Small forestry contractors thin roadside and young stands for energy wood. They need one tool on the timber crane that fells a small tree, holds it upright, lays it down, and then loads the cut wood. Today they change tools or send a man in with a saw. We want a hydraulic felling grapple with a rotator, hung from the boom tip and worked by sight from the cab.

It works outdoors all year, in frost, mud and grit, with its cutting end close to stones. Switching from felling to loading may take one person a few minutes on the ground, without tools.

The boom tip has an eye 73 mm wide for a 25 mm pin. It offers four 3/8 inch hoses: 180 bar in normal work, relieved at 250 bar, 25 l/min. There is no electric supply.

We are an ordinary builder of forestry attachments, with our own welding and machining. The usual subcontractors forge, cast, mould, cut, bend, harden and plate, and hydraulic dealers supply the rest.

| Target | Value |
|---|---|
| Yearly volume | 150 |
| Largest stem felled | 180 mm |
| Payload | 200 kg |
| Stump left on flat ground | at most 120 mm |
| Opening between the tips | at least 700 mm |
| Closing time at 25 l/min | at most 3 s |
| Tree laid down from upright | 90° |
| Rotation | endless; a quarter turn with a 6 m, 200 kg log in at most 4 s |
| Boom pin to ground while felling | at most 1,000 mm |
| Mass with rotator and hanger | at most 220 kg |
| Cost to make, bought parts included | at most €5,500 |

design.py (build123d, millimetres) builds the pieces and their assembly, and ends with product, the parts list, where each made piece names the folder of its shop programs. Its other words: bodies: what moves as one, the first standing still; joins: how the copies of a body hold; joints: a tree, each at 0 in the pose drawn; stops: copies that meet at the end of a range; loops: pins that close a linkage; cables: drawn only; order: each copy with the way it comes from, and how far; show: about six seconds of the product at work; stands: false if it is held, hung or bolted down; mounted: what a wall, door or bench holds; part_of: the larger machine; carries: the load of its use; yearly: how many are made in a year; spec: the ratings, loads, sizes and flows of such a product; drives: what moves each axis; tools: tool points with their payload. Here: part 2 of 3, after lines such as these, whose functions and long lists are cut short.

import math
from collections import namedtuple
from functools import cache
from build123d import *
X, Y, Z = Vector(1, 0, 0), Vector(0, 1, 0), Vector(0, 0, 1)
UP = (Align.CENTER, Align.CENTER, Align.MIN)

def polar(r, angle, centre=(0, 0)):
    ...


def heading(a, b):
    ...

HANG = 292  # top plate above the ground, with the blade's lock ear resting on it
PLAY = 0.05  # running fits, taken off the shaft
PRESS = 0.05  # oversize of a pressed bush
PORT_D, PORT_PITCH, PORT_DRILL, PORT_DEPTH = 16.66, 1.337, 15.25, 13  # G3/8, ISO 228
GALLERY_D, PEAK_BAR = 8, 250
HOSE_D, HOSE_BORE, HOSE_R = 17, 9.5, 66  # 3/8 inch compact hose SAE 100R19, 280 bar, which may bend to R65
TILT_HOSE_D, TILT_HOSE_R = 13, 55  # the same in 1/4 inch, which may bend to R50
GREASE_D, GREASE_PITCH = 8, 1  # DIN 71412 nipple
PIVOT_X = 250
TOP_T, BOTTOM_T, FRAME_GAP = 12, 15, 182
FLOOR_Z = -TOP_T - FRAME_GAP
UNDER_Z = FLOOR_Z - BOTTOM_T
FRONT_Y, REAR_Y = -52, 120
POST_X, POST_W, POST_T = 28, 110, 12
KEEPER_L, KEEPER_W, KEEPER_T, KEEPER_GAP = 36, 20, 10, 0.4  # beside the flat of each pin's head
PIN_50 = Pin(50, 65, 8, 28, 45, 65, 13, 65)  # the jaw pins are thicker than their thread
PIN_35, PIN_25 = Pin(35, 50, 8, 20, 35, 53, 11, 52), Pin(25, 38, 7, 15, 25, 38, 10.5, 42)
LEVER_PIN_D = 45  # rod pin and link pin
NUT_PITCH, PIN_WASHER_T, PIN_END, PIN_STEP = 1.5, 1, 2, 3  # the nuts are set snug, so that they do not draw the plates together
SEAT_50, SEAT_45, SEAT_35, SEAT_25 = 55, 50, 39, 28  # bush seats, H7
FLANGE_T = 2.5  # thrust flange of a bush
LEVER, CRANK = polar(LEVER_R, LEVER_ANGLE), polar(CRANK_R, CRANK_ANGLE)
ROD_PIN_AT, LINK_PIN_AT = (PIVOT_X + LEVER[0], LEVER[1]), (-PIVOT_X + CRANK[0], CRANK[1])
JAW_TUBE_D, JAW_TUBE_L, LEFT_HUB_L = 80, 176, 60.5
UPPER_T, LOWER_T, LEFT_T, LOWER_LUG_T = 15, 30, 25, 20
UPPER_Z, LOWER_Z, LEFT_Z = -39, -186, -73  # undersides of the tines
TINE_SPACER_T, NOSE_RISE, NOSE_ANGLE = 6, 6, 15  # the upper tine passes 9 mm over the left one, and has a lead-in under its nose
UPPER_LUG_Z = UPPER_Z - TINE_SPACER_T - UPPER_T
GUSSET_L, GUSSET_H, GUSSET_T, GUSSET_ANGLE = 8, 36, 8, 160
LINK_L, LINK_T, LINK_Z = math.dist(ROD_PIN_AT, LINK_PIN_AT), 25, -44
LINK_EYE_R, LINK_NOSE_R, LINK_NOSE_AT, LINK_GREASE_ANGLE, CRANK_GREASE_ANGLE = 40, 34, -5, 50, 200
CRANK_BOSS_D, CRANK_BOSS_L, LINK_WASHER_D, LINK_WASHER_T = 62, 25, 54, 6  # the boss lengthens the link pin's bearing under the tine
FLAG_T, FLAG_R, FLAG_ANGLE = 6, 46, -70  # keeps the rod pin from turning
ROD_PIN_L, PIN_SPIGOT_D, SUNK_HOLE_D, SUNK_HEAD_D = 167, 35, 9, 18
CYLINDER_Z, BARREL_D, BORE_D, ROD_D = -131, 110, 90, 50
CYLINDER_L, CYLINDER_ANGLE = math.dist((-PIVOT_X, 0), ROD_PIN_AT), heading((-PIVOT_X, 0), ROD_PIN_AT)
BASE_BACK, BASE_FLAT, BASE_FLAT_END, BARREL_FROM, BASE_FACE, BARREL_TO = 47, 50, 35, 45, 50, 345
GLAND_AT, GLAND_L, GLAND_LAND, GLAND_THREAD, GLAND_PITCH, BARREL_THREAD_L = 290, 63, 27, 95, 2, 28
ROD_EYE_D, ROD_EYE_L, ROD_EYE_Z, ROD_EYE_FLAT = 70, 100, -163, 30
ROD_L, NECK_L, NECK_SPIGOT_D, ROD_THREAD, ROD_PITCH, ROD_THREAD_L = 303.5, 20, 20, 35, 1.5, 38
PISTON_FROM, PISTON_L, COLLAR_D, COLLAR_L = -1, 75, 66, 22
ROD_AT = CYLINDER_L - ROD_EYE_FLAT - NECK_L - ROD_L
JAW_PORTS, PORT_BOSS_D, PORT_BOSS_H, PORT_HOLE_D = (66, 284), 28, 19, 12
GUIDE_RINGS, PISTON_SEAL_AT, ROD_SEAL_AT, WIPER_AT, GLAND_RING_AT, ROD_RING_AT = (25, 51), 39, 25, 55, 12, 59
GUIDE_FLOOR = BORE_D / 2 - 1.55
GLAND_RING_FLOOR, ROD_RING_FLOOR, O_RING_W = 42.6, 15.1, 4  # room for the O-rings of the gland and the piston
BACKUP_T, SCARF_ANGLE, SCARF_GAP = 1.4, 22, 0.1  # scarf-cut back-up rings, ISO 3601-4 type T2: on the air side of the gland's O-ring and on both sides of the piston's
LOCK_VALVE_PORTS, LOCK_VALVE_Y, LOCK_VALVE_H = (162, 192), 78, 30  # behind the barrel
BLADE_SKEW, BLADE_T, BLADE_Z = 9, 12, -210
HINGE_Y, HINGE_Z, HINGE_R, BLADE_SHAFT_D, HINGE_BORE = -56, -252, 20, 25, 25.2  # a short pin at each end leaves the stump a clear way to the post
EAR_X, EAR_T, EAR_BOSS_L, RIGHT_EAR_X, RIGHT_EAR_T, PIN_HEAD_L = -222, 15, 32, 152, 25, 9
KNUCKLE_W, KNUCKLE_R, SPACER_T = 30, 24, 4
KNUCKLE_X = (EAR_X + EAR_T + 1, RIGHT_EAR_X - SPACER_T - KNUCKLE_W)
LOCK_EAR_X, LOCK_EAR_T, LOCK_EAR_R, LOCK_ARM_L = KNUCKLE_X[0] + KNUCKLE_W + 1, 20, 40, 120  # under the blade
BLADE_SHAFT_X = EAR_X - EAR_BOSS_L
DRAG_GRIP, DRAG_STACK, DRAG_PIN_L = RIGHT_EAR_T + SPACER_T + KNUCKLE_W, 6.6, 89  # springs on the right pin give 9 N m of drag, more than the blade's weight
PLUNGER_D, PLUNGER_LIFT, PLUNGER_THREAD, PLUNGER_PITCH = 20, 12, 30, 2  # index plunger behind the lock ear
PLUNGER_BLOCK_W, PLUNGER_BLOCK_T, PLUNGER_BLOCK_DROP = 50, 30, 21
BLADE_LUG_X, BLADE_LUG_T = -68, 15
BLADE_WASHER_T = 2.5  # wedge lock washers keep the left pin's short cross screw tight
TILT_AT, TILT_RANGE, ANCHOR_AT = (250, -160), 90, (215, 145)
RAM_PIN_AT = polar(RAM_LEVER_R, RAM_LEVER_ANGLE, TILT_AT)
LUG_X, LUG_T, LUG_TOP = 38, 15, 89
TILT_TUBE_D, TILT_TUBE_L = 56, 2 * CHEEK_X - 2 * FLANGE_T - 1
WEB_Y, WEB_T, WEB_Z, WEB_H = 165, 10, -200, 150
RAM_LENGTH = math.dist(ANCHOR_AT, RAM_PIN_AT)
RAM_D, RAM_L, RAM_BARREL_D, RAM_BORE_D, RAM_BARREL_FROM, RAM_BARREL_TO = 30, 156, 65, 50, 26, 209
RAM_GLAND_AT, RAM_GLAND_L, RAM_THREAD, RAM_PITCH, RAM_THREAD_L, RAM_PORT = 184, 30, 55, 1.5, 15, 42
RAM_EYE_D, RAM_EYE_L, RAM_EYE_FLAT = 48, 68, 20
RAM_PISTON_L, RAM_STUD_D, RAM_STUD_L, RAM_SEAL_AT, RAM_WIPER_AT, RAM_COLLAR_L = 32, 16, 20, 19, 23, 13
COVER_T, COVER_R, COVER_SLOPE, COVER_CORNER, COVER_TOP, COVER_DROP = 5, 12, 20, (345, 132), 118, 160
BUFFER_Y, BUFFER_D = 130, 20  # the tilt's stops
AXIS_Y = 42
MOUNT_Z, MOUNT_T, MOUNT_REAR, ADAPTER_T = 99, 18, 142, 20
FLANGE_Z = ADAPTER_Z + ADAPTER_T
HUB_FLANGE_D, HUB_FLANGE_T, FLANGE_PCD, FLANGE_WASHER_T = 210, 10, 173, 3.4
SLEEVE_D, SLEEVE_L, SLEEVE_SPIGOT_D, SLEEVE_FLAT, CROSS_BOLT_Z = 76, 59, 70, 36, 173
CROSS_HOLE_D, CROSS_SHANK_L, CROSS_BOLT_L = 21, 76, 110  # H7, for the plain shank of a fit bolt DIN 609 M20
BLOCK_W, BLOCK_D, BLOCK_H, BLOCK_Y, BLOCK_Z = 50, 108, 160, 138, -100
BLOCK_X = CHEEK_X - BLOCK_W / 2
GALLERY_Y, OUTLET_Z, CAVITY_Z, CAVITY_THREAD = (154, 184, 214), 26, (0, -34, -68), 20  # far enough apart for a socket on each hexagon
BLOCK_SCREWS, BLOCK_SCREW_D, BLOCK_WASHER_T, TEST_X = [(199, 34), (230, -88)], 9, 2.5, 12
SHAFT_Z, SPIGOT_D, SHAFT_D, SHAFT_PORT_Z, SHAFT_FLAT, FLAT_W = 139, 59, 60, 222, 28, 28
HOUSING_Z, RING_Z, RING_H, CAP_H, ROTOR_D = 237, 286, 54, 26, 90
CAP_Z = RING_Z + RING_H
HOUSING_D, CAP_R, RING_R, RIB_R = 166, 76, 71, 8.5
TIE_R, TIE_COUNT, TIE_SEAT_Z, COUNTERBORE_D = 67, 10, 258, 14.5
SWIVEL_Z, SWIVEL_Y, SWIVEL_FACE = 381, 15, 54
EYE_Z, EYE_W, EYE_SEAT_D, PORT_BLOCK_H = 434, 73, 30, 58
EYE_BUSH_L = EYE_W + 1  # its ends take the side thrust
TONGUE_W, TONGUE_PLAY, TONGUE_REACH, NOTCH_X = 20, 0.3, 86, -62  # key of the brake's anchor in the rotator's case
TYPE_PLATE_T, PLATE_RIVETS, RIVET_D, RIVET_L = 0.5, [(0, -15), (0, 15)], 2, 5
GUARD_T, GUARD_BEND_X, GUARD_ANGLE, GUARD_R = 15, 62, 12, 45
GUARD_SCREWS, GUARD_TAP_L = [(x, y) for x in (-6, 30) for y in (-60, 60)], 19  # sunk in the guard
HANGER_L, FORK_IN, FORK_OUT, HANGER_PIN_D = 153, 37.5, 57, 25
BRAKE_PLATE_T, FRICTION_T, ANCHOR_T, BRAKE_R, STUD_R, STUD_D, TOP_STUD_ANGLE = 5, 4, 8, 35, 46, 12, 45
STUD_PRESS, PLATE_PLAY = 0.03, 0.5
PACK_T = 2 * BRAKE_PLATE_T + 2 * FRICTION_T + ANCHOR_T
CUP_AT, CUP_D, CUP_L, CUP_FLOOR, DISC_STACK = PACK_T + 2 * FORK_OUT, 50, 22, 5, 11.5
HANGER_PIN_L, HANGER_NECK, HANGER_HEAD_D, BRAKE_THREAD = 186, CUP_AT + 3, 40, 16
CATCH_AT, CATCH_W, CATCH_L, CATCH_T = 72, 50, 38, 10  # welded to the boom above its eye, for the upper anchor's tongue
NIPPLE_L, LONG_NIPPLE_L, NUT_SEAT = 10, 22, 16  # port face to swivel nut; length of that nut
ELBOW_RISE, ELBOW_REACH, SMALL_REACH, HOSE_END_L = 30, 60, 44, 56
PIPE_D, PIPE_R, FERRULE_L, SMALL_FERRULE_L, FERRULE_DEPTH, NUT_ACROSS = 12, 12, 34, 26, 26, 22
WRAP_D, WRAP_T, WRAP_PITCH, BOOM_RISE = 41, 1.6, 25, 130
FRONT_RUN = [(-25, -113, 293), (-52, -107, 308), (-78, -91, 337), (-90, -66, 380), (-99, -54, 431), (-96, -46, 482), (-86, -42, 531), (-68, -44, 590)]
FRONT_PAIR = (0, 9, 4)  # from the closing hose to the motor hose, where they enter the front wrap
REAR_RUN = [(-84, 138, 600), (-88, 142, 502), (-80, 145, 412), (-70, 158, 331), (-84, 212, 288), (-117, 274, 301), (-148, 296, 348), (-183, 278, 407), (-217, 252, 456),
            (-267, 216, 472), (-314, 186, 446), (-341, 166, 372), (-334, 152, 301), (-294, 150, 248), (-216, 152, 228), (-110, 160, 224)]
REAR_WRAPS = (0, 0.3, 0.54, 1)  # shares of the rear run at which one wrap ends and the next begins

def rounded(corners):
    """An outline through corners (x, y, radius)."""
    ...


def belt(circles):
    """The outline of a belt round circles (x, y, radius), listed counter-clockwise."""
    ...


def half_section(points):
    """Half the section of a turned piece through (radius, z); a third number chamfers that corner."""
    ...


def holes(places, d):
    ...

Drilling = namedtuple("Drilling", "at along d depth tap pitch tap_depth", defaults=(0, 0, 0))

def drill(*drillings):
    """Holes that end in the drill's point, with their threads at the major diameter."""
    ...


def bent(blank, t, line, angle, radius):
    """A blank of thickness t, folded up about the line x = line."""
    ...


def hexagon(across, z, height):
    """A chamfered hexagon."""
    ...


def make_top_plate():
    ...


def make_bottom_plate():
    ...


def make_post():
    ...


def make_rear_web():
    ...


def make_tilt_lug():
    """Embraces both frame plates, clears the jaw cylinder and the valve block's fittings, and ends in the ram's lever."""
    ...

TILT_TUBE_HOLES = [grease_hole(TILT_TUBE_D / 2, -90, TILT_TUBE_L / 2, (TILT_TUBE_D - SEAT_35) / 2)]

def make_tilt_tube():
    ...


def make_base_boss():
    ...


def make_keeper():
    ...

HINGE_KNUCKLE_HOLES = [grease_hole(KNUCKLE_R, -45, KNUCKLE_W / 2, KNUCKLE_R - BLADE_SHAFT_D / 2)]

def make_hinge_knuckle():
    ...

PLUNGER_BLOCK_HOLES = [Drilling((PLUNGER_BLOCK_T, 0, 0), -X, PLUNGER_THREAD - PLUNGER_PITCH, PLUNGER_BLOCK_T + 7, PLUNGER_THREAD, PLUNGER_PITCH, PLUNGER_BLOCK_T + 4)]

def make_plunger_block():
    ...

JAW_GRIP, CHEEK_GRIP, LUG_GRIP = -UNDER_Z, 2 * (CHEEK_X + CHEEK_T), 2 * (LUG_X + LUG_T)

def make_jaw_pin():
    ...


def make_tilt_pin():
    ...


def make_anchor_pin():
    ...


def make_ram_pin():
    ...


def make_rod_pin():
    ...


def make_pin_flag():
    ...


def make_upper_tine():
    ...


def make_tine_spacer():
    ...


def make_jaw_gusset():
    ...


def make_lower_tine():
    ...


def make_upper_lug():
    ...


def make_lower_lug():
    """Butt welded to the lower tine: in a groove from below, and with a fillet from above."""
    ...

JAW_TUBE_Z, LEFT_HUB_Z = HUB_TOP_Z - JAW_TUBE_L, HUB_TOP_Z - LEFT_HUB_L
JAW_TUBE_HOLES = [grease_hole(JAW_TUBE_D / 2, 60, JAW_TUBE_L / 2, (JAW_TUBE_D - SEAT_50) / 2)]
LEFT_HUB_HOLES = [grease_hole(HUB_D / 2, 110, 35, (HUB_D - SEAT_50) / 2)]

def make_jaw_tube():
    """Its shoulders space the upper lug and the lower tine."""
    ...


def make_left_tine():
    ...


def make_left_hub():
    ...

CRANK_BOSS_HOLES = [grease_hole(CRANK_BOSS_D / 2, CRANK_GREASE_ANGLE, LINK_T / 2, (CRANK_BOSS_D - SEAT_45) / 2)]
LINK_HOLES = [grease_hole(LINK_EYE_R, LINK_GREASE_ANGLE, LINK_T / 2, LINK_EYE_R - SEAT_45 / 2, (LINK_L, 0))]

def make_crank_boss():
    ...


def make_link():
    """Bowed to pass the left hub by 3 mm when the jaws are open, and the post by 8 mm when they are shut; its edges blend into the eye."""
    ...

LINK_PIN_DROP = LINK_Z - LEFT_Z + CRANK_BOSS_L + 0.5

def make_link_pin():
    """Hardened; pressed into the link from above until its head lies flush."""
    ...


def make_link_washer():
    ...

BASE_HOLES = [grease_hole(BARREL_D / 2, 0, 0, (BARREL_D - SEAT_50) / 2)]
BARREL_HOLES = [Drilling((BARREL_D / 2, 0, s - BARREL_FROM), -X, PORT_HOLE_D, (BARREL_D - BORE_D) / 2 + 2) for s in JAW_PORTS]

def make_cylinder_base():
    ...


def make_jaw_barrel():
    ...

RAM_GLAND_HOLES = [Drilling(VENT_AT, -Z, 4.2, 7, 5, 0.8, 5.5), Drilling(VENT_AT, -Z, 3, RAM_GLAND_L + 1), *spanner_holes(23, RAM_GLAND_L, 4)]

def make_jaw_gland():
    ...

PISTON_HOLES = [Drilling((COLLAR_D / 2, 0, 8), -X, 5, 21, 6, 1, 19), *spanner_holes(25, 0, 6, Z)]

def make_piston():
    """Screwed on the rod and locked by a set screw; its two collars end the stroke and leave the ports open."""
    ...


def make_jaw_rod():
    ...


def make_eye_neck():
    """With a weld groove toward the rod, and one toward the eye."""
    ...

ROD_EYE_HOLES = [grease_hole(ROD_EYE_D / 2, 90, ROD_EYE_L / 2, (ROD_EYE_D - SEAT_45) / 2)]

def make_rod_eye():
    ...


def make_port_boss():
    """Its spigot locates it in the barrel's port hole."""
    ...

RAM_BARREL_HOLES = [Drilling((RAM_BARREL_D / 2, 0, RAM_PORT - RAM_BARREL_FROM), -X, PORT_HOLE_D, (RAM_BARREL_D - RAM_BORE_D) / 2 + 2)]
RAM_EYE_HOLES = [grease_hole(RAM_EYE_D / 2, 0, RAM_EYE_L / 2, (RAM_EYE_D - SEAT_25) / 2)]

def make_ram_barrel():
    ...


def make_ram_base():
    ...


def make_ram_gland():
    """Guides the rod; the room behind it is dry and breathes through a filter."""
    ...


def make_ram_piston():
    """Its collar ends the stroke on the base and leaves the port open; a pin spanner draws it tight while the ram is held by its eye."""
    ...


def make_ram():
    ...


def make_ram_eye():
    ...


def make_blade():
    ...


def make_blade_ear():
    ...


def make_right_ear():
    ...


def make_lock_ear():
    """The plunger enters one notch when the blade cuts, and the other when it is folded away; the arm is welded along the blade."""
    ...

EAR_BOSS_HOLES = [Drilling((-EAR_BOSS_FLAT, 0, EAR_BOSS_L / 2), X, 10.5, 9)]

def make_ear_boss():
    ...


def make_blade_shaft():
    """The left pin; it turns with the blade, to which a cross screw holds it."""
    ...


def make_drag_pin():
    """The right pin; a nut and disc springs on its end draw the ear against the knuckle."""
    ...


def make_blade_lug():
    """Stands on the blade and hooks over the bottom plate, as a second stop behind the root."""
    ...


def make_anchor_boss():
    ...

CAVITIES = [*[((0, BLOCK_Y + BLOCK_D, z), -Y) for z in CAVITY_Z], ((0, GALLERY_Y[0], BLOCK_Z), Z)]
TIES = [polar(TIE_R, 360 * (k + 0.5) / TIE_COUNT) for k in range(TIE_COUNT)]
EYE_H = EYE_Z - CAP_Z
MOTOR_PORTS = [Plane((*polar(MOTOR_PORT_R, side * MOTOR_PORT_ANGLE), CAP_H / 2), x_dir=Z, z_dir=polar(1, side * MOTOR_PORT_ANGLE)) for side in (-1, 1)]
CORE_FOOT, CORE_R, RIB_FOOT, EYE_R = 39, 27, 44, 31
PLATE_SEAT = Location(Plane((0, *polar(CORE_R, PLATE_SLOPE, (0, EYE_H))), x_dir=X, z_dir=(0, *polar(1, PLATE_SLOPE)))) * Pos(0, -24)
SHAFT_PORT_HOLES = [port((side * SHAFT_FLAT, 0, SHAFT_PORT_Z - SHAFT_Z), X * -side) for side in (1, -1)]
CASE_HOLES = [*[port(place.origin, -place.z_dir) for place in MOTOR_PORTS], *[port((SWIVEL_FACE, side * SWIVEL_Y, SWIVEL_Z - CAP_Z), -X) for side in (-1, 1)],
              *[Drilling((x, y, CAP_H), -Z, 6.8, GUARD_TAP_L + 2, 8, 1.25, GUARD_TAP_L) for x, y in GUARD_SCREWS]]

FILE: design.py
def make_rotator_shaft():
    spigot, r, rotor = (SPIGOT_D - PLAY) / 2, (SHAFT_D - PLAY) / 2, ROTOR_D / 2 - PLAY
    shoulder, low, high = FLANGE_Z + SLEEVE_L - SHAFT_Z, RING_Z + PLAY - SHAFT_Z, CAP_Z - PLAY - SHAFT_Z
    with BuildPart() as part:
        revolve(half_section([(0, 0), (spigot, 0, 2), (spigot, shoulder), (r, shoulder + 1.5), (r, low), (rotor, low), (rotor, high), (0, high)]), Axis.Z)
        with Locations(*[Plane(hole.at, x_dir=Y, z_dir=-hole.along) for hole in SHAFT_PORT_HOLES]):
            Box(SHAFT_D, FLAT_W, 10, align=UP, mode=Mode.SUBTRACT)
        holes([Plane.YZ.shift_origin((0, 0, CROSS_BOLT_Z - SHAFT_Z))], CROSS_HOLE_D)
        drill(*SHAFT_PORT_HOLES)
    return part.part


def ring_outline():
    with BuildSketch() as sketch:
        Circle(RING_R)
        with Locations(*TIES):
            Circle(RIB_R)
        fillet([v for v in sketch.vertices() if abs(math.hypot(v.X, v.Y) - RING_R) < 0.01 and abs(v.Y) > 1], 11)
    return sketch.sketch


def lower_housing():
    """The bearing cover, with the heads of the tie screws in their counterbores."""
    bottom, bore, r = HOUSING_Z - CAP_Z, SHAFT_D / 2, HOUSING_D / 2
    with BuildPart() as part:
        revolve(half_section([(bore, bottom, 0.5), (48, bottom), (r, bottom + 25), (r, -RING_H - 7), (CAP_R, -RING_H), (bore, -RING_H)]), Axis.Z)
        with Locations(*[Plane((x, y, TIE_SEAT_Z - CAP_Z), z_dir=-Z) for x, y in TIES]):
            Cylinder(COUNTERBORE_D / 2, TIE_SEAT_Z - HOUSING_Z, align=UP, mode=Mode.SUBTRACT)
            add(make_cap_screw(8, 5, 13, 6))
    return part.part


def housing_casting():
    """Flange, port block and ribbed eye, with draft from the flange's face."""
    with BuildPart() as part:
        Cone(CAP_R, CAP_R - 1, CAP_H, align=UP)
        fillet(part.edges().sort_by(Axis.Z)[-1], 2)
        with BuildSketch(Plane.XY.offset(CAP_H)):
            with Locations((3, 0)):
                RectangleRounded(112, 72, 6)
        with BuildSketch(Plane.XY.offset(PORT_BLOCK_H)):
            with Locations((3.5, 0)):
                RectangleRounded(107, 62, 5)
        loft(ruled=True)
        extrude(Plane.YZ * belt([(0, EYE_H, CORE_R), (-CORE_FOOT, CAP_H, 0), (CORE_FOOT, CAP_H, 0)]), 27, both=True)
        rib = extrude(Plane.YZ * belt([(0, EYE_H, EYE_R), (-RIB_FOOT, CAP_H, 0), (RIB_FOOT, CAP_H, 0)]), 45, both=True, mode=Mode.PRIVATE)
        for side in (1, -1):
            taper = rounded([(side * 22, CAP_H, 0), (side * 40.5, CAP_H, 0), (side * 38, EYE_H + EYE_R + 1, 0), (side * 25, EYE_H + EYE_R + 1, 0)])
            add(rib & extrude(Plane.XZ * taper, 50, both=True, mode=Mode.PRIVATE))
    return part.part


def tongue_notch():
    """Takes the tongue of the brake's anchor."""
    half, floor = TONGUE_W / 2 + TONGUE_PLAY, EYE_H - TONGUE_REACH - 1
    return Plane.YZ.offset(NOTCH_X) * rounded([(x, z, 5.5) for x, z in ((-half, floor), (half, floor), (half, CAP_H + 8), (-half, CAP_H + 8))])


def make_rotator_case():
    with BuildPart() as part:
        add([housing_casting(), lower_housing()])
        with BuildSketch():
            add(ring_outline())
            Circle(ROTOR_D / 2, mode=Mode.SUBTRACT)
        extrude(amount=RING_H, dir=-Z)
        for side in (1, -1):  # the eye's faces
            with Locations((side * (EYE_W / 2 + 5), 0, PORT_BLOCK_H + 1)):
                Box(10, 100, 80, align=UP, mode=Mode.SUBTRACT)
        with Locations((SWIVEL_FACE + 5, 0, CAP_H + 0.5)):  # face of the swivel ports
            Box(10, 100, 80, align=UP, mode=Mode.SUBTRACT)
        with Locations(*MOTOR_PORTS):
            Box(2 * CAP_H, 60, 10, align=UP, mode=Mode.SUBTRACT)
        extrude(tongue_notch(), CAP_R, dir=-X, mode=Mode.SUBTRACT)
        holes([Plane.YZ.shift_origin((0, 0, EYE_H))], EYE_SEAT_D)
        with Locations(*[PLATE_SEAT * Pos(place) for place in PLATE_RIVETS]):
            Hole(RIVET_D / 2, RIVET_L + 1)
        drill(*CASE_HOLES)
    return part.part


def guard_blank():
    half = [(-20, 45.5, 3), (95, 45.5, 30), (123, 26, 10)], [(143, 42, 20), (95, 80, 50), (-20, 80, 3)]
    inner, outer = half
    flipped = lambda corners: [(x, -y, r) for x, y, r in reversed(corners)]
    return rounded(inner + flipped(inner) + flipped(outer) + outer)


def make_hose_guard():
    with BuildPart() as part:
        add(bent(guard_blank(), GUARD_T, GUARD_BEND_X, GUARD_ANGLE, GUARD_R))
        with Locations(*[(x, y, GUARD_T) for x, y in GUARD_SCREWS]):
            CounterSinkHole(SUNK_HOLE_D / 2, SUNK_HEAD_D / 2, counter_sink_angle=90)
    return part.part


# ---- Hanger
FORK_ROOT_Z = 116
TOP_STUD = polar(STUD_R, TOP_STUD_ANGLE - 90, (0, HANGER_L))
STUD_HOLES = [Drilling(place, way, STUD_D - STUD_PRESS, 15) for place, way in (((-FORK_OUT, 0, STUD_R), X), ((TOP_STUD[0], FORK_OUT, TOP_STUD[1]), -Y))]


def upper_fork_gap():
    return Plane.YZ * rounded([(-FORK_IN, FORK_ROOT_Z, 14), (FORK_IN, FORK_ROOT_Z, 14), (FORK_IN, 260, 0), (-FORK_IN, 260, 0)])


def outer_corner(solid, edge):
    """True on an edge between a side and the front or rear."""
    middle = edge.position_at(0.5)
    normals = [face.normal_at(middle) for face in solid.faces() if any(edge.is_same(other) for other in face.edges())]
    return normals[1:] and normals[0].dot(normals[1]) < 0.9 and (abs(middle.X) > FORK_IN + 1 or middle.Z > FORK_ROOT_Z)


def hanger_casting():
    """Two forks at right angles, with a pointed arch sunk into the front and rear."""
    front = [(FORK_IN, 84, 35), (FORK_IN, -35, 0), (FORK_OUT, -35, 0), (FORK_OUT, 110, 40), (24, HANGER_L + 35, 33)]
    side = [(29, -29, 28), (29, 50, 60), (FORK_OUT, 98, 30), (FORK_OUT, 200, 0)]
    both = lambda corners: rounded(corners + [(-x, y, r) for x, y, r in reversed(corners)])
    with BuildPart() as part:
        extrude(Plane.XZ * both(front), 2 * FORK_OUT, both=True)
        extrude(Plane.YZ * both(side), 2 * FORK_OUT, both=True, mode=Mode.INTERSECT)
        fillet([edge for edge in part.edges() if outer_corner(part.part, edge)], 6)
        extrude(upper_fork_gap(), 2 * FORK_OUT, both=True, mode=Mode.SUBTRACT)
        for way in (1, -1):
            arches = [Plane.XZ.offset(way * y) * both([(FORK_IN, 30, 0), (FORK_IN, spring, 0), (10, spring + 28, 0)]) for y, spring in ((16, 50), (FORK_OUT + 1, 93))]
            loft(arches, ruled=True, mode=Mode.SUBTRACT)
    return part.part


def make_hanger_link():
    with BuildPart() as part:
        add(hanger_casting())
        holes([Plane.YZ, Plane.XZ.shift_origin((0, 0, HANGER_L))], HANGER_PIN_D)
        drill(*STUD_HOLES)
    return part.part


def make_hanger_pin():
    r, head, end = (HANGER_PIN_D - PLAY) / 2, HANGER_HEAD_D / 2, BRAKE_THREAD / 2
    with BuildPart() as part:
        revolve(half_section([(0, -5), (head, -5, 2), (head, 0), (r, 0), (r, HANGER_NECK, 2.5), (end, HANGER_NECK), (end, HANGER_PIN_L, 1.5), (0, HANGER_PIN_L)]), Axis.Z)
    return part.part


def make_brake_plate():
    with BuildPart() as part:
        extrude(belt([(0, 0, BRAKE_R + 1), (0, STUD_R, 14)]), BRAKE_PLATE_T, dir=Z)
        holes([(0, 0)], HANGER_PIN_D + PLATE_PLAY)
        holes([(0, STUD_R)], STUD_D + PLATE_PLAY)
    return part.part


def make_brake_anchor():
    """Its tongue lies in a notch beyond the eye that it brakes."""
    half = TONGUE_W / 2
    with BuildPart() as part:
        extrude(belt([(0, 0, BRAKE_R), (0, -50, 16)]), ANCHOR_T, dir=Z)
        extrude(rounded([(-half, 0, 0), (-half, -TONGUE_REACH, 5), (half, -TONGUE_REACH, 5), (half, 0, 0)]), ANCHOR_T, dir=Z)
        holes([(0, 0)], HANGER_PIN_D + PLATE_PLAY)
    return part.part


def make_boom_catch():
    half, side, floor = CATCH_W / 2, TONGUE_W / 2 + TONGUE_PLAY, FORK_OUT + BRAKE_PLATE_T - EYE_W / 2
    with BuildPart() as part:
        extrude(rounded([(-half, 0, 0), (half, 0, 0), (half, CATCH_L, 6), (side, CATCH_L, 2), (side, floor, 2), (-side, floor, 2), (-side, CATCH_L, 2), (-half, CATCH_L, 6)]), CATCH_T, dir=Z)
    return part.part


def make_spring_cup():
    bore, recess, r = HANGER_PIN_D / 2 + 0.25, 21, CUP_D / 2
    with BuildPart() as part:
        revolve(half_section([(bore, 0, 0.5), (r, 0, 0.8), (r, CUP_L, 0.5), (recess, CUP_L, 0.5), (recess, CUP_FLOOR), (bore, CUP_FLOOR)]), Axis.Z)
    return part.part


# ---- Standard parts
def make_ring(bore, d, height):
    with BuildPart() as part:
        Cylinder(d / 2, height, align=UP)
        Hole(bore / 2)
    return part.part


def shank(d, length):
    revolve(half_section([(0, -length), (d / 2, -length, 0.6), (d / 2, 0), (0, 0)]), Axis.Z)


def socket(across, z, depth):
    with BuildSketch(Plane.XY.offset(z)) as sketch:
        RegularPolygon(across / 2, 6, major_radius=False)
    extrude(sketch.sketch, -depth, mode=Mode.SUBTRACT)


def make_bolt(d, length, across, head):
    with BuildPart() as part:
        shank(d, length)
        add(hexagon(across, 0, head))
    return part.part


def make_fit_bolt():
    r = CROSS_HOLE_D / 2
    with BuildPart() as part:
        shank(20, CROSS_BOLT_L)
        revolve(half_section([(0, -CROSS_SHANK_L), (r, -CROSS_SHANK_L, 0.4), (r, 0), (0, 0)]), Axis.Z)
        add(hexagon(30, 0, 12.5))
    return part.part


def make_cap_screw(d, length, head_d, key):
    with BuildPart() as part:
        shank(d, length)
        revolve(half_section([(0, 0), (head_d / 2, 0), (head_d / 2, d, d / 10), (0, d)]), Axis.Z)
        socket(key, d, 0.55 * d)
    return part.part


def make_sunk_screw(length):
    with BuildPart() as part:
        shank(8, length)
        revolve(half_section([(0, -4.96), (4, -4.96), (8.96, 0), (0, 0)]), Axis.Z)
        socket(5, 0, 3.5)
    return part.part


def make_plug(d, length, key):
    """A set screw with a hexagon socket."""
    with BuildPart() as part:
        shank(d, length)
        socket(key, 0, 0.7 * key)
    return part.part


def make_nyloc_nut(d, across, height, overall):
    with BuildPart() as part:
        add(hexagon(across, 0, height))
        with Locations((0, 0, height)):
            Cone(0.47 * across, 0.4 * across, overall - height, align=UP)
        Hole(d / 2)
    return part.part


def make_dowel(d, length):
    with BuildPart() as part:
        revolve(half_section([(0, 0), (d / 2, 0, d / 10), (d / 2, length, d / 10), (0, length)]), Axis.Z)
    return part.part


def make_o_ring(bore, cord):
    with BuildPart() as part:
        Torus((bore + cord) / 2, cord / 2)
    return part.part


def make_lock_nut(pin):
    r = pin.nut_d / 2
    with BuildPart() as part:
        revolve(half_section([(pin.thread / 2, 0), (r, 0, 0.5), (r, pin.nut_h - 3), (r - 4, pin.nut_h), (pin.thread / 2, pin.nut_h)]), Axis.Z)
        with PolarLocations(r, 4):
            Box(5, 6, pin.nut_h, align=UP, mode=Mode.SUBTRACT)
    return part.part


def make_bush(bore, seat, length, flange_d=0):
    """To the sizes of ISO 3547, with its flange above z = 0."""
    r = (seat + PRESS) / 2
    collar = [(r, 0), (flange_d / 2, 0), (flange_d / 2, FLANGE_T), (bore / 2, FLANGE_T, 0.5)] if flange_d else [(r, 0), (bore / 2, 0, 0.3)]
    with BuildPart() as part:
        revolve(half_section([(bore / 2, -length, 0.3), (r, -length, 0.6), *collar]), Axis.Z)
    return part.part


def make_link_bush():
    with BuildPart() as part:
        add(make_bush(LEVER_PIN_D, SEAT_45, LINK_T))
        drill(Drilling((SEAT_45 / 2 + 1, 0, -LINK_T / 2), -X, 5, 6))
    return part.part


def make_guide_ring():
    with BuildPart() as part:
        add(make_ring(2 * GUIDE_FLOOR, BORE_D - PLAY, 9.7))
        Box(BORE_D, 3, 20, align=(Align.MIN, Align.CENTER, Align.CENTER), mode=Mode.SUBTRACT)
    return part.part


def make_backup_ring(floor, bore):
    """It opens at the scarf to pass over the land; the two ends overlap in the groove."""
    with BuildPart() as part:
        add(make_ring(2 * floor, bore, BACKUP_T))
        with Locations(Pos(bore / 2, 0, BACKUP_T / 2) * Rot(SCARF_ANGLE, 0, 0)):
            Box(10, 10, SCARF_GAP, mode=Mode.SUBTRACT)
    return part.part


def make_breather():
    with BuildPart() as part:
        shank(5, 4)
        add(hexagon(8, 0, 3))
    return part.part


def make_grease_nipple():
    with BuildPart() as part:
        shank(GREASE_D, 5)
        add(hexagon(9, 0, 3.5))
        revolve(half_section([(0, 3.5), (2.4, 3.5), (2.4, 6.5), (3.25, 8), (3.25, 9), (2, 10.5), (0, 10.5)]), Axis.Z)
    return part.part


def make_disc_springs(count, height):
    """Springs in series, as preloaded."""
    outer = [(20 - 2 * (k % 2), k * height / count) for k in range(count + 1)]
    with BuildPart() as part:
        revolve(half_section([(8.2, 0), *outer, (8.2, height)]), Axis.Z)
    return part.part


def make_buffer():
    with BuildPart() as part:
        shank(6, 12)
        revolve(half_section([(0, 0), (BUFFER_D / 2, 0), (BUFFER_D / 2, MOUNT_Z - LUG_TOP, 1.5), (0, MOUNT_Z - LUG_TOP)]), Axis.Z)
    return part.part


def make_type_plate():
    with BuildPart() as part:
        extrude(rounded([(-9, -18, 1), (9, -18, 1), (9, 18, 1), (-9, 18, 1)]), TYPE_PLATE_T, dir=Z)
        holes(PLATE_RIVETS, RIVET_D + 0.1)
    return part.part


def make_plate_rivet():
    with BuildPart() as part:
        with Locations((0, 0, -0.6)):
            Sphere(1.9)
        split(bisect_by=Plane.XY)
        shank(RIVET_D + PRESS, RIVET_L)
    return part.part


def make_plunger_body():
    with BuildPart() as part:
        shank(PLUNGER_THREAD, PLUNGER_BLOCK_T)
        add(hexagon(36, 0, 12))
        Hole((PLUNGER_D + PLAY) / 2)
    return part.part


def make_plunger_pin():
    tip, r = -PLUNGER_BLOCK_T - PLUNGER_LIFT, PLUNGER_D / 2
    with BuildPart() as part:
        revolve(half_section([(0, tip), (r, tip, 1), (r, 12), (13, 12), (13, 28), (20, 32), (20, 44, 3), (0, 44)]), Axis.Z)
    return part.part


def make_cartridge(cap_l, pilot=False):
    """Screw-in valve: waisted at each gallery, with a seal land between them and an adjusting screw."""
    nose = [(0, -78), (6.95, -78), (6.95, -71), (5, -71), (5, -52)] if pilot else [(0, -52)]
    with BuildPart() as part:
        revolve(half_section([*nose, (7.95, -52), (7.95, -42), (6.5, -42), (6.5, -23), (9.2, -23), (9.2, -13), (CAVITY_THREAD / 2, -13), (CAVITY_THREAD / 2, 0),
                              (10, 10 + cap_l, 1), (4, 10 + cap_l), (4, 24 + cap_l), (0, 24 + cap_l)]), Axis.Z)
        add([hexagon(24, 0, 10), hexagon(13, 10 + cap_l, 5)])
    return part.part


def make_test_point():
    with BuildPart() as part:
        shank(10, 8)
        add(hexagon(17, 0, 6))
        revolve(half_section([(0, 6), (7, 6), (7, 9), (9.5, 9), (9.5, 24, 1), (0, 24)]), Axis.Z)
    return part.part


BOSS_TOP = BARREL_D / 2 + PORT_BOSS_H


def make_lock_valve():
    """Twin pilot-operated check valve, piped to a banjo bolt at each end of the barrel."""
    pipe_x, first, last = BOSS_TOP + 9, *LOCK_VALVE_PORTS
    with BuildPart() as part:
        with Locations((LOCK_VALVE_Y + 2, 0, (first + last) / 2 - 6)):
            Box(40, LOCK_VALVE_H, 72)
        with Locations((pipe_x, 0, JAW_PORTS[0])):
            Cylinder(PIPE_D / 2, JAW_PORTS[1] - JAW_PORTS[0], align=UP)
        for s in JAW_PORTS:
            seat = Plane((BOSS_TOP, 0, s), z_dir=X)
            with Locations(seat):
                Cylinder(13, 18, align=UP)
                add(hexagon(NUT_ACROSS, 18, 5))
            with Locations(seat.offset(-11)):
                Cylinder(PORT_D / 2, 11, align=UP)
        with Locations(*[Plane((LOCK_VALVE_Y, LOCK_VALVE_H / 2, s), z_dir=-Y) for s in LOCK_VALVE_PORTS]):
            Cylinder(PORT_D / 2, PORT_DEPTH, align=UP, mode=Mode.SUBTRACT)
    return part.part


def make_nipple(length, bore=GALLERY_D):
    r = PORT_D / 2
    with BuildPart() as part:
        revolve(half_section([(0, -11), (r, -11, 0.8), (r, length + 10, 0.8), (0, length + 10)]), Axis.Z)
        add(hexagon(NUT_ACROSS, 0, 8))
        Hole(bore / 2)
    return part.part


def swivel_nut():
    with BuildPart() as part:
        add(hexagon(NUT_ACROSS, 0, 12))
        revolve(half_section([(0, 12), (10, 12), (10, NUT_SEAT, 1.5), (0, NUT_SEAT)]), Axis.Z)
        Cylinder(PORT_D / 2, 10, align=UP, mode=Mode.SUBTRACT)
        Hole(GALLERY_D / 2)
    return part.part


def ferrule(hose_d=HOSE_D, length=FERRULE_L):
    """Crimped on the hose, which enters at z = 0 from above."""
    bore, r, floor = GALLERY_D / 2, hose_d / 2 + 2, FERRULE_L - FERRULE_DEPTH - length
    with BuildPart() as part:
        revolve(half_section([(bore, -length), (r, -length, 2), (r, 0, 0.5), (hose_d / 2, 0), (hose_d / 2, floor), (bore, floor)]), Axis.Z)
    return part.part


def pipe(points):
    with BuildPart() as part:
        with BuildLine() as path:
            FilletPolyline(*points, radius=PIPE_R) if points[2:] else Line(*points)
        with BuildSketch(Plane(points[0], z_dir=Vector(points[1]) - Vector(points[0]))):
            Circle(PIPE_D / 2)
            Circle(GALLERY_D / 2, mode=Mode.SUBTRACT)
        sweep(path=path.line)
    return part.part


def make_hose_elbow(hose_d=HOSE_D, reach=ELBOW_REACH, length=FERRULE_L):
    with BuildPart() as part:
        add([swivel_nut(), pipe([(0, 0, NUT_SEAT), (0, 0, ELBOW_RISE), (reach - length, 0, ELBOW_RISE)])])
        with Locations(Plane((reach, 0, ELBOW_RISE), z_dir=X)):
            add(ferrule(hose_d, length))
    return part.part


def make_hose_end():
    with BuildPart() as part:
        add([swivel_nut(), pipe([(0, 0, NUT_SEAT), (0, 0, HOSE_END_L - FERRULE_L)]), ferrule().translate((0, 0, HOSE_END_L))])
    return part.part


PIPE_CORNERS, PIPE_WAY = [Vector(0, 0, 0), Vector(34, 0, 0), Vector(14, -40, -61)], Vector(5, -5, -4).normalized()
PIPE_END = PIPE_CORNERS[-1] + PIPE_WAY * 54


def make_swivel_pipe():
    with BuildPart() as part:
        add(pipe([X * NUT_SEAT, *PIPE_CORNERS[1:], PIPE_END - PIPE_WAY * NUT_SEAT]))
        with Locations(Plane((0, 0, 0), z_dir=X), Plane(PIPE_END, z_dir=-PIPE_WAY)):
            add(swivel_nut())
    return part.part


def run_frames(run, normal=Z):
    """Point, direction and an untwisted normal every 2.5 mm along a hose run."""
    path = Edge.make_spline([Vector(p) for p in run])
    count, frames = round(path.length / (WRAP_PITCH / 10)), []
    for k in range(count + 1):
        way = path.tangent_at(k / count)
        normal = (normal - way * normal.dot(way)).normalized()
        frames.append((path.position_at(k / count), way, normal))
    return frames


def make_wrap(frames):
    """A plastic strip wound round two hoses; its turns close up on the inside of a bend."""
    rails = [[], [], [], []]
    for k in range(len(frames) - 9):
        turn = math.radians(36 * k)
        for rail, (ahead, radius) in zip(rails, ((0, WRAP_D / 2), (9, WRAP_D / 2), (9, WRAP_D / 2 - WRAP_T), (0, WRAP_D / 2 - WRAP_T))):
            point, way, normal = frames[k + ahead]
            rail.append(point + (normal * math.cos(turn) + way.cross(normal) * math.sin(turn)) * radius)
    edges = [Edge.make_spline(rail, parameters=list(range(len(rail)))) for rail in rails]
    faces = [Face.make_surface_from_curves(a, b) for a, b in zip(edges, edges[1:] + edges[:1])]
    faces += [Face.make_surface_from_curves(Edge.make_line(rails[0][k], rails[1][k]), Edge.make_line(rails[3][k], rails[2][k])) for k in (0, -1)]
    with BuildPart() as part:
        add(Solid(Shell(faces)))
    return part.part


# ---- Places
def at(origin, z=Z, x=None):
    """A piece's place, from the head's coordinates."""
    z = Vector(z).normalized()
    x = Vector(x) if x else X if abs(z.X) < 0.99 else Y
    return Location(Plane(Vector(origin) + Z * HANG, x_dir=x - z * x.dot(z), z_dir=z))


def up(z):
    return Pos(0, 0, z)


def spot(place, *local):
    return tuple((place * Pos(*(local or (0, 0, 0)))).position)


def way_of(place, local=Z):
    return tuple(Vector(spot(place, *local)) - place.position)


def turned_to(place, towards):
    """The same place, turned about its axis until its x points most nearly that way."""
    return at(place.position - Z * HANG, way_of(place), towards)


def mouth(place, hole):
    """Where a part that is screwed into that hole stands."""
    return place * Location(Plane(hole.at, z_dir=-Vector(hole.along)))


def both_ends(place, length):
    return [place * up(length), place * Rot(180, 0, 0)]


FLIP = Rot(180, 0, 0)

LEFT, RIGHT, AXIS = at((-PIVOT_X, 0, 0)), at((PIVOT_X, 0, 0)), at((0, AXIS_Y, 0))
ACROSS = at((0, 0, 0), X, Y)  # for plates drawn in y and z
LINK = at((*LINK_PIN_AT, LINK_Z), Z, polar(1, heading(LINK_PIN_AT, ROD_PIN_AT)))
CYLINDER = at((-PIVOT_X, 0, CYLINDER_Z), polar(1, CYLINDER_ANGLE), polar(1, CYLINDER_ANGLE + 90))
ROD_EYE = at((*ROD_PIN_AT, ROD_EYE_Z), Z, polar(1, CYLINDER_ANGLE))
FLAG = at((*ROD_PIN_AT, LOWER_Z), -Z, polar(1, FLAG_ANGLE))
BLADE = at((0, 0, 0), Z, polar(1, BLADE_SKEW))
BLADE_SIDE = at((0, 0, 0), polar(1, BLADE_SKEW), polar(1, BLADE_SKEW + 90))
HINGE = BLADE_SIDE * Pos(HINGE_Y, HINGE_Z)
KNUCKLES = [HINGE * up(x) for x in KNUCKLE_X]
PLUNGER_BLOCK = HINGE * Pos(LOCK_EAR_R + 1, 0, LOCK_EAR_X + LOCK_EAR_T / 2)
DRAG_PIN = HINGE * up(RIGHT_EAR_X + RIGHT_EAR_T) * FLIP
PLUNGER = mouth(PLUNGER_BLOCK, PLUNGER_BLOCK_HOLES[0])
CRANK_BOSS = LEFT * Pos(*CRANK, LEFT_Z - CRANK_BOSS_L)
RAM_WAY = Vector(0, *polar(1, heading(ANCHOR_AT, RAM_PIN_AT)))
RAM = at((0, *ANCHOR_AT), RAM_WAY, -X)
RAM_AT = RAM_LENGTH - RAM_EYE_FLAT - RAM_L
RAM_EYES = [at((-RAM_EYE_L / 2, *ANCHOR_AT), X, -RAM_WAY), at((-RAM_EYE_L / 2, *RAM_PIN_AT), X, RAM_WAY)]
TILT_TUBE = at((-TILT_TUBE_L / 2, *TILT_AT), X, Y)
JAW_PINS = [at((-PIVOT_X, 0, UNDER_Z), Z, Y), at((PIVOT_X, 0, UNDER_Z), Z, -X)]
TILT_PIN, ANCHOR_PIN = at((CHEEK_GRIP / 2, *TILT_AT), -X, Y), at((CHEEK_GRIP / 2, *ANCHOR_AT), -X, -Y)
RAM_PIN = at((-LUG_GRIP / 2, *RAM_PIN_AT), X, Vector(0, *polar(1, heading(RAM_PIN_AT, TILT_AT) + 90)))
PINS = [*[(place, PIN_50, JAW_GRIP) for place in JAW_PINS], (TILT_PIN, PIN_35, CHEEK_GRIP), (ANCHOR_PIN, PIN_25, CHEEK_GRIP), (RAM_PIN, PIN_25, LUG_GRIP)]
BLOCK, SHAFT, CAP = at((BLOCK_X, 0, 0)), AXIS * up(SHAFT_Z), AXIS * up(CAP_Z)
BRAKES = [at((-FORK_OUT - PACK_T, AXIS_Y, EYE_Z), X, Y), at((0, AXIS_Y + FORK_OUT + PACK_T, EYE_Z + HANGER_L), -Y, -X)]
STUDS = [BRAKES[0], BRAKES[1] * Rot(0, 0, TOP_STUD_ANGLE)]
PORT_BOSSES = [mouth(CYLINDER * up(BARREL_FROM), hole) for hole in BARREL_HOLES] + [mouth(RAM * up(RAM_BARREL_FROM), RAM_BARREL_HOLES[0])]
CARTRIDGES = [at(Vector(place) + X * BLOCK_X, -way, X) for place, way in CAVITIES]
GREASED = [(TILT_TUBE, TILT_TUBE_HOLES), (KNUCKLES[0], HINGE_KNUCKLE_HOLES), (RIGHT * up(JAW_TUBE_Z), JAW_TUBE_HOLES), (LEFT * up(LEFT_HUB_Z), LEFT_HUB_HOLES),
           (CYLINDER, BASE_HOLES), (ROD_EYE, ROD_EYE_HOLES), (RAM_EYES[0], RAM_EYE_HOLES), (RAM_EYES[1], RAM_EYE_HOLES),
           (KNUCKLES[1], HINGE_KNUCKLE_HOLES), (CRANK_BOSS, CRANK_BOSS_HOLES), (LINK, LINK_HOLES)]
GREASE_NIPPLES = [mouth(place, found[0]) for place, found in GREASED]
TYPE_PLATE = CAP * PLATE_SEAT


def laid(point, way, radius, *moves):
    """Points and directions along a hose: a number goes straight on, and a direction bends to it at that radius."""
    point, way, run = Vector(point), Vector(way).normalized(), []
    for move in moves:
        if isinstance(move, (int, float)):
            point += way * move
            run.append((point, way))
            continue
        last = Vector(move).normalized()
        for to in ((way + last).normalized(), last):
            point, way = point + (way + to) * radius * math.tan(math.radians(way.get_angle(to)) / 2), to
            run.append((point, way))
    return run


# Ports, each with its nipple
SWIVEL_PORTS = [at((SWIVEL_FACE, AXIS_Y + side * SWIVEL_Y, SWIVEL_Z), X, Z) for side in (-1, 1)]
PIPE = at((SWIVEL_FACE + NIPPLE_L, AXIS_Y - SWIVEL_Y, SWIVEL_Z))
FRONT_UNION = PIPE * Location(Plane(PIPE_END + PIPE_WAY, z_dir=PIPE_WAY))
LINK_DOWN, LINK_WAY, UNION_WAY = Vector(0, 1, -3).normalized(), Vector(3, 5, 1).normalized(), Vector(-2, -1, 11).normalized()
LINK_RUN = laid(Vector(SWIVEL_FACE + LONG_NIPPLE_L + ELBOW_RISE, AXIS_Y + SWIVEL_Y, SWIVEL_Z) + LINK_DOWN * ELBOW_REACH, LINK_DOWN, HOSE_R, LINK_WAY, 21)
REAR_UNION = at(LINK_RUN[-1][0] + LINK_WAY * ELBOW_REACH - UNION_WAY * (ELBOW_RISE + NIPPLE_L), UNION_WAY)
MOTOR_NIPPLES = [CAP * Location(place) * Rot(0, 0, 30) for place in MOTOR_PORTS]
SHAFT_PORTS = [at((side * SHAFT_FLAT, AXIS_Y, SHAFT_PORT_Z), X * side) for side in (1, -1)]
BLOCK_TOP = [at((BLOCK_X, y, BLOCK_Z + BLOCK_H)) for y in GALLERY_Y]
BLOCK_OUTLETS = [at((BLOCK_X - BLOCK_W / 2, y, OUTLET_Z), -X, Z) for y in GALLERY_Y[:2]]
LOCK_PORTS = [CYLINDER * Location(Plane((LOCK_VALVE_Y, LOCK_VALVE_H / 2, s), x_dir=X, z_dir=Y)) for s in LOCK_VALVE_PORTS]
RAM_PORT_TOP = PORT_BOSSES[2] * up(PORT_BOSS_H)
NIPPLES = [*MOTOR_NIPPLES, SWIVEL_PORTS[0], FRONT_UNION, REAR_UNION, BLOCK_TOP[1], BLOCK_OUTLETS[1], LOCK_PORTS[1], RAM_PORT_TOP]
LONG_NIPPLES = [SWIVEL_PORTS[1], *SHAFT_PORTS, BLOCK_TOP[0], BLOCK_OUTLETS[0], LOCK_PORTS[0]]  # they stagger the nuts of neighbouring ports, for a spanner
SHORT, LONG = up(NIPPLE_L), up(LONG_NIPPLE_L)
ELBOWS = [turned_to(place, towards) for place, towards in [
    (MOTOR_NIPPLES[0] * SHORT, (-4, -4, -4.5)), (MOTOR_NIPPLES[1] * SHORT, (-1, 1.5, -4)), (FRONT_UNION * SHORT, (-1, -1, 0)),
    (REAR_UNION * SHORT, -LINK_WAY), (REAR_UNION * up(-1) * FLIP, (-5, -1, 0)), (SWIVEL_PORTS[1] * LONG, LINK_DOWN),
    (SHAFT_PORTS[0] * LONG, (0, 4, -1)), (SHAFT_PORTS[1] * LONG, (0, 4, -1)), (LOCK_PORTS[0] * LONG, (1, 5, 0)), (LOCK_PORTS[1] * SHORT, (1, 25, 0))]]
SMALL_ELBOWS = [turned_to(place, Y) for place in (BLOCK_TOP[2] * LONG, RAM_PORT_TOP * SHORT)]
FRONT_FRAMES, REAR_FRAMES = run_frames(FRONT_RUN, Vector(FRONT_PAIR)), run_frames(REAR_RUN[::-1])
HOSE_ENDS = [BLOCK_TOP[0] * LONG, BLOCK_TOP[1] * SHORT, BLOCK_OUTLETS[0] * LONG, BLOCK_OUTLETS[1] * SHORT]
WRAP_MARKS = [round((1 - share) * len(REAR_FRAMES)) for share in REAR_WRAPS]


def ferrule_mouth(number):
    elbow = ELBOWS[number - 1]
    return Vector(spot(elbow, ELBOW_REACH, 0, ELBOW_RISE)) - Z * HANG, Vector(way_of(elbow, X))


def wrapped(frames, side):
    """Points and directions of one of the two hoses in a wrap."""
    count = len(frames) // 8
    picks = [frames[round(k * (len(frames) - 1) / count)] for k in range(count + 1)]
    return [(point + normal * side * (WRAP_D / 2 - WRAP_T - HOSE_D / 2), way) for point, way, normal in picks]


def swept_hose(path):
    with BuildPart() as part:
        with BuildSketch(Plane(path @ 0, z_dir=path % 0)):
            Circle(HOSE_D / 2)
            Circle(HOSE_BORE / 2, mode=Mode.SUBTRACT)
        sweep(path=path)
    return part.part


def make_hose(elbow, run):
    """From the bottom of an elbow's ferrule through (point, direction) pairs."""
    start, way = ferrule_mouth(elbow)
    run = [(start + way, way), *run]
    with BuildLine() as path:
        Line(start - way * FERRULE_DEPTH, start + way)
        Spline(*[point for point, _ in run], tangents=[Vector(heading).normalized() for _, heading in run])
    return swept_hose(path.wire())


def make_link_hose():
    start, way = ferrule_mouth(6)
    middle, bend_end, end = (point for point, _ in LINK_RUN)
    with BuildLine() as path:
        Line(start - way * FERRULE_DEPTH, start)
        ThreePointArc(start, middle, bend_end)
        Line(bend_end, end + LINK_WAY * FERRULE_DEPTH)
    return swept_hose(path.wire())


CRANE_LINES = [(1, wrapped(FRONT_FRAMES, 1)), (3, [((47, -135, 275), (-1, -0.05, 0.15)), *wrapped(FRONT_FRAMES, -1)]),
               (5, [((10, 184, 217), (-1, -0.2, 0.05)), *wrapped(REAR_FRAMES, -1)]), (2, [((5, 162, 238), (-1, 0.1, -0.2)), *wrapped(REAR_FRAMES, 1)])]

if __name__ == "__main__":
    tilt_lug, keeper, jaw_pin, knuckle, ram_eye = make_tilt_lug(), make_keeper(), make_jaw_pin(), make_hinge_knuckle(), make_ram_eye()
    port_boss, anchor_boss = make_port_boss(), make_anchor_boss()
    hanger_pin, brake_plate, brake_anchor, cup = make_hanger_pin(), make_brake_plate(), make_brake_anchor(), make_spring_cup()
    jaw_bush, hub_bush, rod_bush = make_bush(PIN_50.d, SEAT_50, 40, 65), make_bush(PIN_50.d, SEAT_50, 20, 65), make_bush(LEVER_PIN_D, SEAT_45, 40, 60)
    pin_bush, ram_bush, link_bush = make_bush(35, SEAT_35, 35, 47), make_bush(25, SEAT_25, 25, 35), make_link_bush()
    eye_bush = make_bush(HANGER_PIN_D, EYE_SEAT_D, EYE_BUSH_L)
    nut_45, nut_35, nut_25 = (make_lock_nut(pin) for pin in (PIN_50, PIN_35, PIN_25))
    washer_45, washer_35, washer_25 = (make_ring(pin.thread, pin.washer_d, PIN_WASHER_T) for pin in (PIN_50, PIN_35, PIN_25))
    flange_bolt, flange_washer, cross_washer = make_bolt(16, 50, 24, 10), make_ring(17, 30.7, FLANGE_WASHER_T), make_ring(21, 37, 3)
    block_bolt, block_washer, brake_nut = make_bolt(8, 30, 13, 5.3), make_ring(8.7, 13.5, BLOCK_WASHER_T), make_nyloc_nut(16, 24, 14.8, 19.6)
    sunk_screw, guard_screw, stud, plate_rivet = make_sunk_screw(16), make_sunk_screw(30), make_dowel(STUD_D, 40), make_plate_rivet()
    nipple, long_nipple, elbow, hose_end = make_nipple(NIPPLE_L), make_nipple(LONG_NIPPLE_L), make_hose_elbow(), make_hose_end()
    small_elbow = make_hose_elbow(TILT_HOSE_D, SMALL_REACH, SMALL_FERRULE_L)
    grease_nipple, buffer, disc_springs = make_grease_nipple(), make_buffer(), make_disc_springs(5, DISC_STACK)
    link_washer = LINK * up(-LINK_PIN_DROP) * FLIP
    friction_disc, guide_ring, piston_backup = make_ring(HANGER_PIN_D + 0.3, 2 * BRAKE_R - 1, FRICTION_T), make_guide_ring(), make_backup_ring(ROD_RING_FLOOR, ROD_THREAD)
    gland, piston, ram_gland = CYLINDER * up(GLAND_AT), CYLINDER * up(ROD_AT + PISTON_FROM), RAM * up(RAM_GLAND_AT)
    cross_bolt = at((-SLEEVE_FLAT, AXIS_Y, CROSS_BOLT_Z), -X, Z)
    blade_screw = mouth(HINGE * up(BLADE_SHAFT_X), EAR_BOSS_HOLES[0])
    cover = at((0, COVER_CORNER[0] + COVER_T, COVER_CORNER[1] - COVER_DROP), -Y, Z)

    assembly = Compound(children=[
        at((0, 0, UNDER_Z)) * make_bottom_plate(),  # Bottom plate-1
        at((0, 0, -TOP_T)) * make_top_plate(),  # Top plate-1
        at((POST_X, FRONT_Y, FLOOR_Z / 2), Y) * make_post(),  # Post-1
        at((0, WEB_Y, WEB_Z + WEB_H / 2), Y) * make_rear_web(),  # Rear web-1
        *[ACROSS * up(x) * tilt_lug for x in (-LUG_X - LUG_T, LUG_X)],  # Tilt lug
        TILT_TUBE * make_tilt_tube(),  # Tilt tube-1
        LEFT * up(FLOOR_Z) * make_base_boss(),  # Base boss-1
        *[place * knuckle for place in KNUCKLES],  # Hinge knuckle
        PLUNGER_BLOCK * make_plunger_block(),  # Plunger block-1
        *[place * Pos(0, -pin.flat - KEEPER_GAP - KEEPER_W / 2, -KEEPER_T) * keeper for place, pin, grip in PINS],  # Keeper
        *[place * jaw_pin for place in JAW_PINS],  # Jaw pin
        TILT_PIN * make_tilt_pin(),  # Tilt pin-1
        ANCHOR_PIN * make_anchor_pin(),  # Anchor pin-1
        RAM_PIN * make_ram_pin(),  # Ram pin-1
        *[place * up(grip) * washer_45 for place, pin, grip in PINS[:2]],  # Pin washer 45
        TILT_PIN * up(CHEEK_GRIP) * washer_35,  # Pin washer 35-1
        *[place * up(grip) * washer_25 for place, pin, grip in PINS[3:]],  # Pin washer 25
        *[place * up(grip + PIN_WASHER_T) * nut_45 for place, pin, grip in PINS[:2]],  # Lock nut 45
        TILT_PIN * up(CHEEK_GRIP + PIN_WASHER_T) * nut_35,  # Lock nut 35-1
        *[place * up(grip + PIN_WASHER_T) * nut_25 for place, pin, grip in PINS[3:]],  # Lock nut 25

        RIGHT * up(JAW_TUBE_Z) * make_jaw_tube(),  # Jaw tube-1
        RIGHT * up(UPPER_Z) * make_upper_tine(),  # Upper tine-1
        RIGHT * up(UPPER_Z - TINE_SPACER_T) * make_tine_spacer(),  # Tine spacer-1
        RIGHT * up(LOWER_Z) * make_lower_tine(),  # Lower tine-1
        RIGHT * Rot(0, 0, GUSSET_ANGLE) * Pos(JAW_TUBE_D / 2, GUSSET_T / 2, LOWER_Z + LOWER_T) * Rot(90, 0, 0) * make_jaw_gusset(),  # Jaw gusset-1
        RIGHT * up(UPPER_LUG_Z) * make_upper_lug(),  # Upper lug-1
        RIGHT * up(LOWER_Z) * make_lower_lug(),  # Lower lug-1
        FLAG * FLIP * make_rod_pin(),  # Rod pin-1
        FLAG * make_pin_flag(),  # Pin flag-1
        LEFT * up(LEFT_HUB_Z) * make_left_hub(),  # Left hub-1
        LEFT * up(LEFT_Z) * make_left_tine(),  # Left tine-1
        CRANK_BOSS * make_crank_boss(),  # Crank boss-1
        LINK * make_link(),  # Link-1
        LINK * make_link_pin(),  # Link pin-1
        link_washer * make_link_washer(),  # Link washer-1
        *[place * sunk_screw for place in (FLAG * Pos(FLAG_R, 0, FLAG_T), link_washer * up(LINK_WASHER_T))],  # Sunk screw
        *[place * jaw_bush for place in both_ends(RIGHT * up(JAW_TUBE_Z), JAW_TUBE_L) + both_ends(LEFT * up(CYLINDER_Z - BASE_FLAT), 2 * BASE_FLAT)],  # Jaw bush
        *[place * rod_bush for place in both_ends(ROD_EYE, ROD_EYE_L)],  # Rod bush
        *[place * hub_bush for place in both_ends(LEFT * up(LEFT_HUB_Z), LEFT_HUB_L)],  # Hub bush
        CRANK_BOSS * up(CRANK_BOSS_L + LEFT_T) * make_bush(LEVER_PIN_D, SEAT_45, LEFT_T, 60),  # Crank bush-1
        *[place * pin_bush for place in both_ends(TILT_TUBE, TILT_TUBE_L)],  # Pin bush
        *[place * ram_bush for eye in RAM_EYES for place in both_ends(eye, RAM_EYE_L)],  # Ram bush
        *[place * up(LINK_T) * link_bush for place in (LINK * Pos(LINK_L, 0) * Rot(0, 0, LINK_GREASE_ANGLE), CRANK_BOSS * Rot(0, 0, CRANK_GREASE_ANGLE))],  # Link bush
        *[place * grease_nipple for place in GREASE_NIPPLES],  # Grease nipple

        CYLINDER * make_cylinder_base(),  # Cylinder base-1
        CYLINDER * up(BARREL_FROM) * make_jaw_barrel(),  # Jaw barrel-1
        *[place * port_boss for place in PORT_BOSSES],  # Port boss
        gland * make_jaw_gland(),  # Jaw gland-1
        gland * up(GLAND_RING_AT) * make_o_ring(85, 3),  # Gland O-ring-1
        gland * up(GLAND_RING_AT + O_RING_W / 2) * make_backup_ring(GLAND_RING_FLOOR, BORE_D),  # Gland back-up ring-1
        gland * up(ROD_SEAL_AT + 0.5) * make_ring(ROD_D - 1.4, ROD_D + 10, 8),  # Rod seal-1
        gland * up(WIPER_AT + 0.6) * make_ring(ROD_D - 1.1, ROD_D + 8, 3.8),  # Rod wiper-1
        CYLINDER * up(ROD_AT) * make_jaw_rod(),  # Jaw rod-1
        CYLINDER * up(ROD_AT + ROD_L) * make_eye_neck(),  # Eye neck-1
        ROD_EYE * make_rod_eye(),  # Rod eye-1
        piston * make_piston(),  # Piston-1
        mouth(piston, PISTON_HOLES[0]) * up(12 - (COLLAR_D - ROD_THREAD + PLAY) / 2) * make_plug(6, 12, 3),  # Piston screw-1
        CYLINDER * up(ROD_AT + ROD_RING_AT) * make_o_ring(30, 3),  # Piston O-ring-1
        *[CYLINDER * up(ROD_AT + ROD_RING_AT + z) * piston_backup for z in (O_RING_W / 2, -O_RING_W / 2 - BACKUP_T)],  # Piston back-up ring
        piston * up(PISTON_SEAL_AT + 0.5) * make_ring(BORE_D - 10, BORE_D + 1.3, 7),  # Piston seal-1
        *[piston * up(z + 0.15) * guide_ring for z in GUIDE_RINGS],  # Guide ring
        CYLINDER * make_lock_valve(),  # Lock valve-1

        BLADE * up(BLADE_Z) * make_blade(),  # Blade-1
        HINGE * up(EAR_X) * make_blade_ear(),  # Blade ear-1
        HINGE * up(LOCK_EAR_X) * make_lock_ear(),  # Lock ear-1
        HINGE * up(RIGHT_EAR_X) * make_right_ear(),  # Right ear-1
        HINGE * up(RIGHT_EAR_X - SPACER_T) * make_ring(26, 2 * HINGE_R, SPACER_T),  # Hinge washer-1
        HINGE * up(BLADE_SHAFT_X) * make_ear_boss(),  # Ear boss-1
        BLADE_SIDE * Pos(0, BLADE_Z + BLADE_T, BLADE_LUG_X) * make_blade_lug(),  # Blade lug-1
        HINGE * up(BLADE_SHAFT_X) * make_blade_shaft(),  # Blade shaft-1
        DRAG_PIN * make_drag_pin(),  # Drag pin-1
        DRAG_PIN * up(DRAG_GRIP) * make_disc_springs(3, DRAG_STACK),  # Drag springs-1
        DRAG_PIN * up(DRAG_GRIP + DRAG_STACK) * brake_nut,  # Drag nut-1
        blade_screw * make_ring(10.7, 16.6, BLADE_WASHER_T),  # Blade washer-1
        blade_screw * up(BLADE_WASHER_T) * make_cap_screw(10, 25, 16, 8),  # Blade screw-1
        PLUNGER * make_plunger_body(),  # Plunger body-1
        PLUNGER * make_plunger_pin(),  # Plunger pin-1

        *[place * ram_eye for place in RAM_EYES],  # Ram eye
        RAM * up(RAM_EYE_FLAT) * make_ram_base(),  # Ram base-1
        RAM * up(RAM_BARREL_FROM) * make_ram_barrel(),  # Ram barrel-1
        ram_gland * make_ram_gland(),  # Ram gland-1
        mouth(ram_gland, RAM_GLAND_HOLES[0]) * make_breather(),  # Breather-1
        ram_gland * up(RAM_WIPER_AT + 0.5) * make_ring(RAM_D - 0.9, RAM_D + 6, 3),  # Ram wiper-1
        RAM * up(RAM_AT) * make_ram(),  # Ram-1
        RAM * up(RAM_AT - RAM_PISTON_L) * make_ram_piston(),  # Ram piston-1
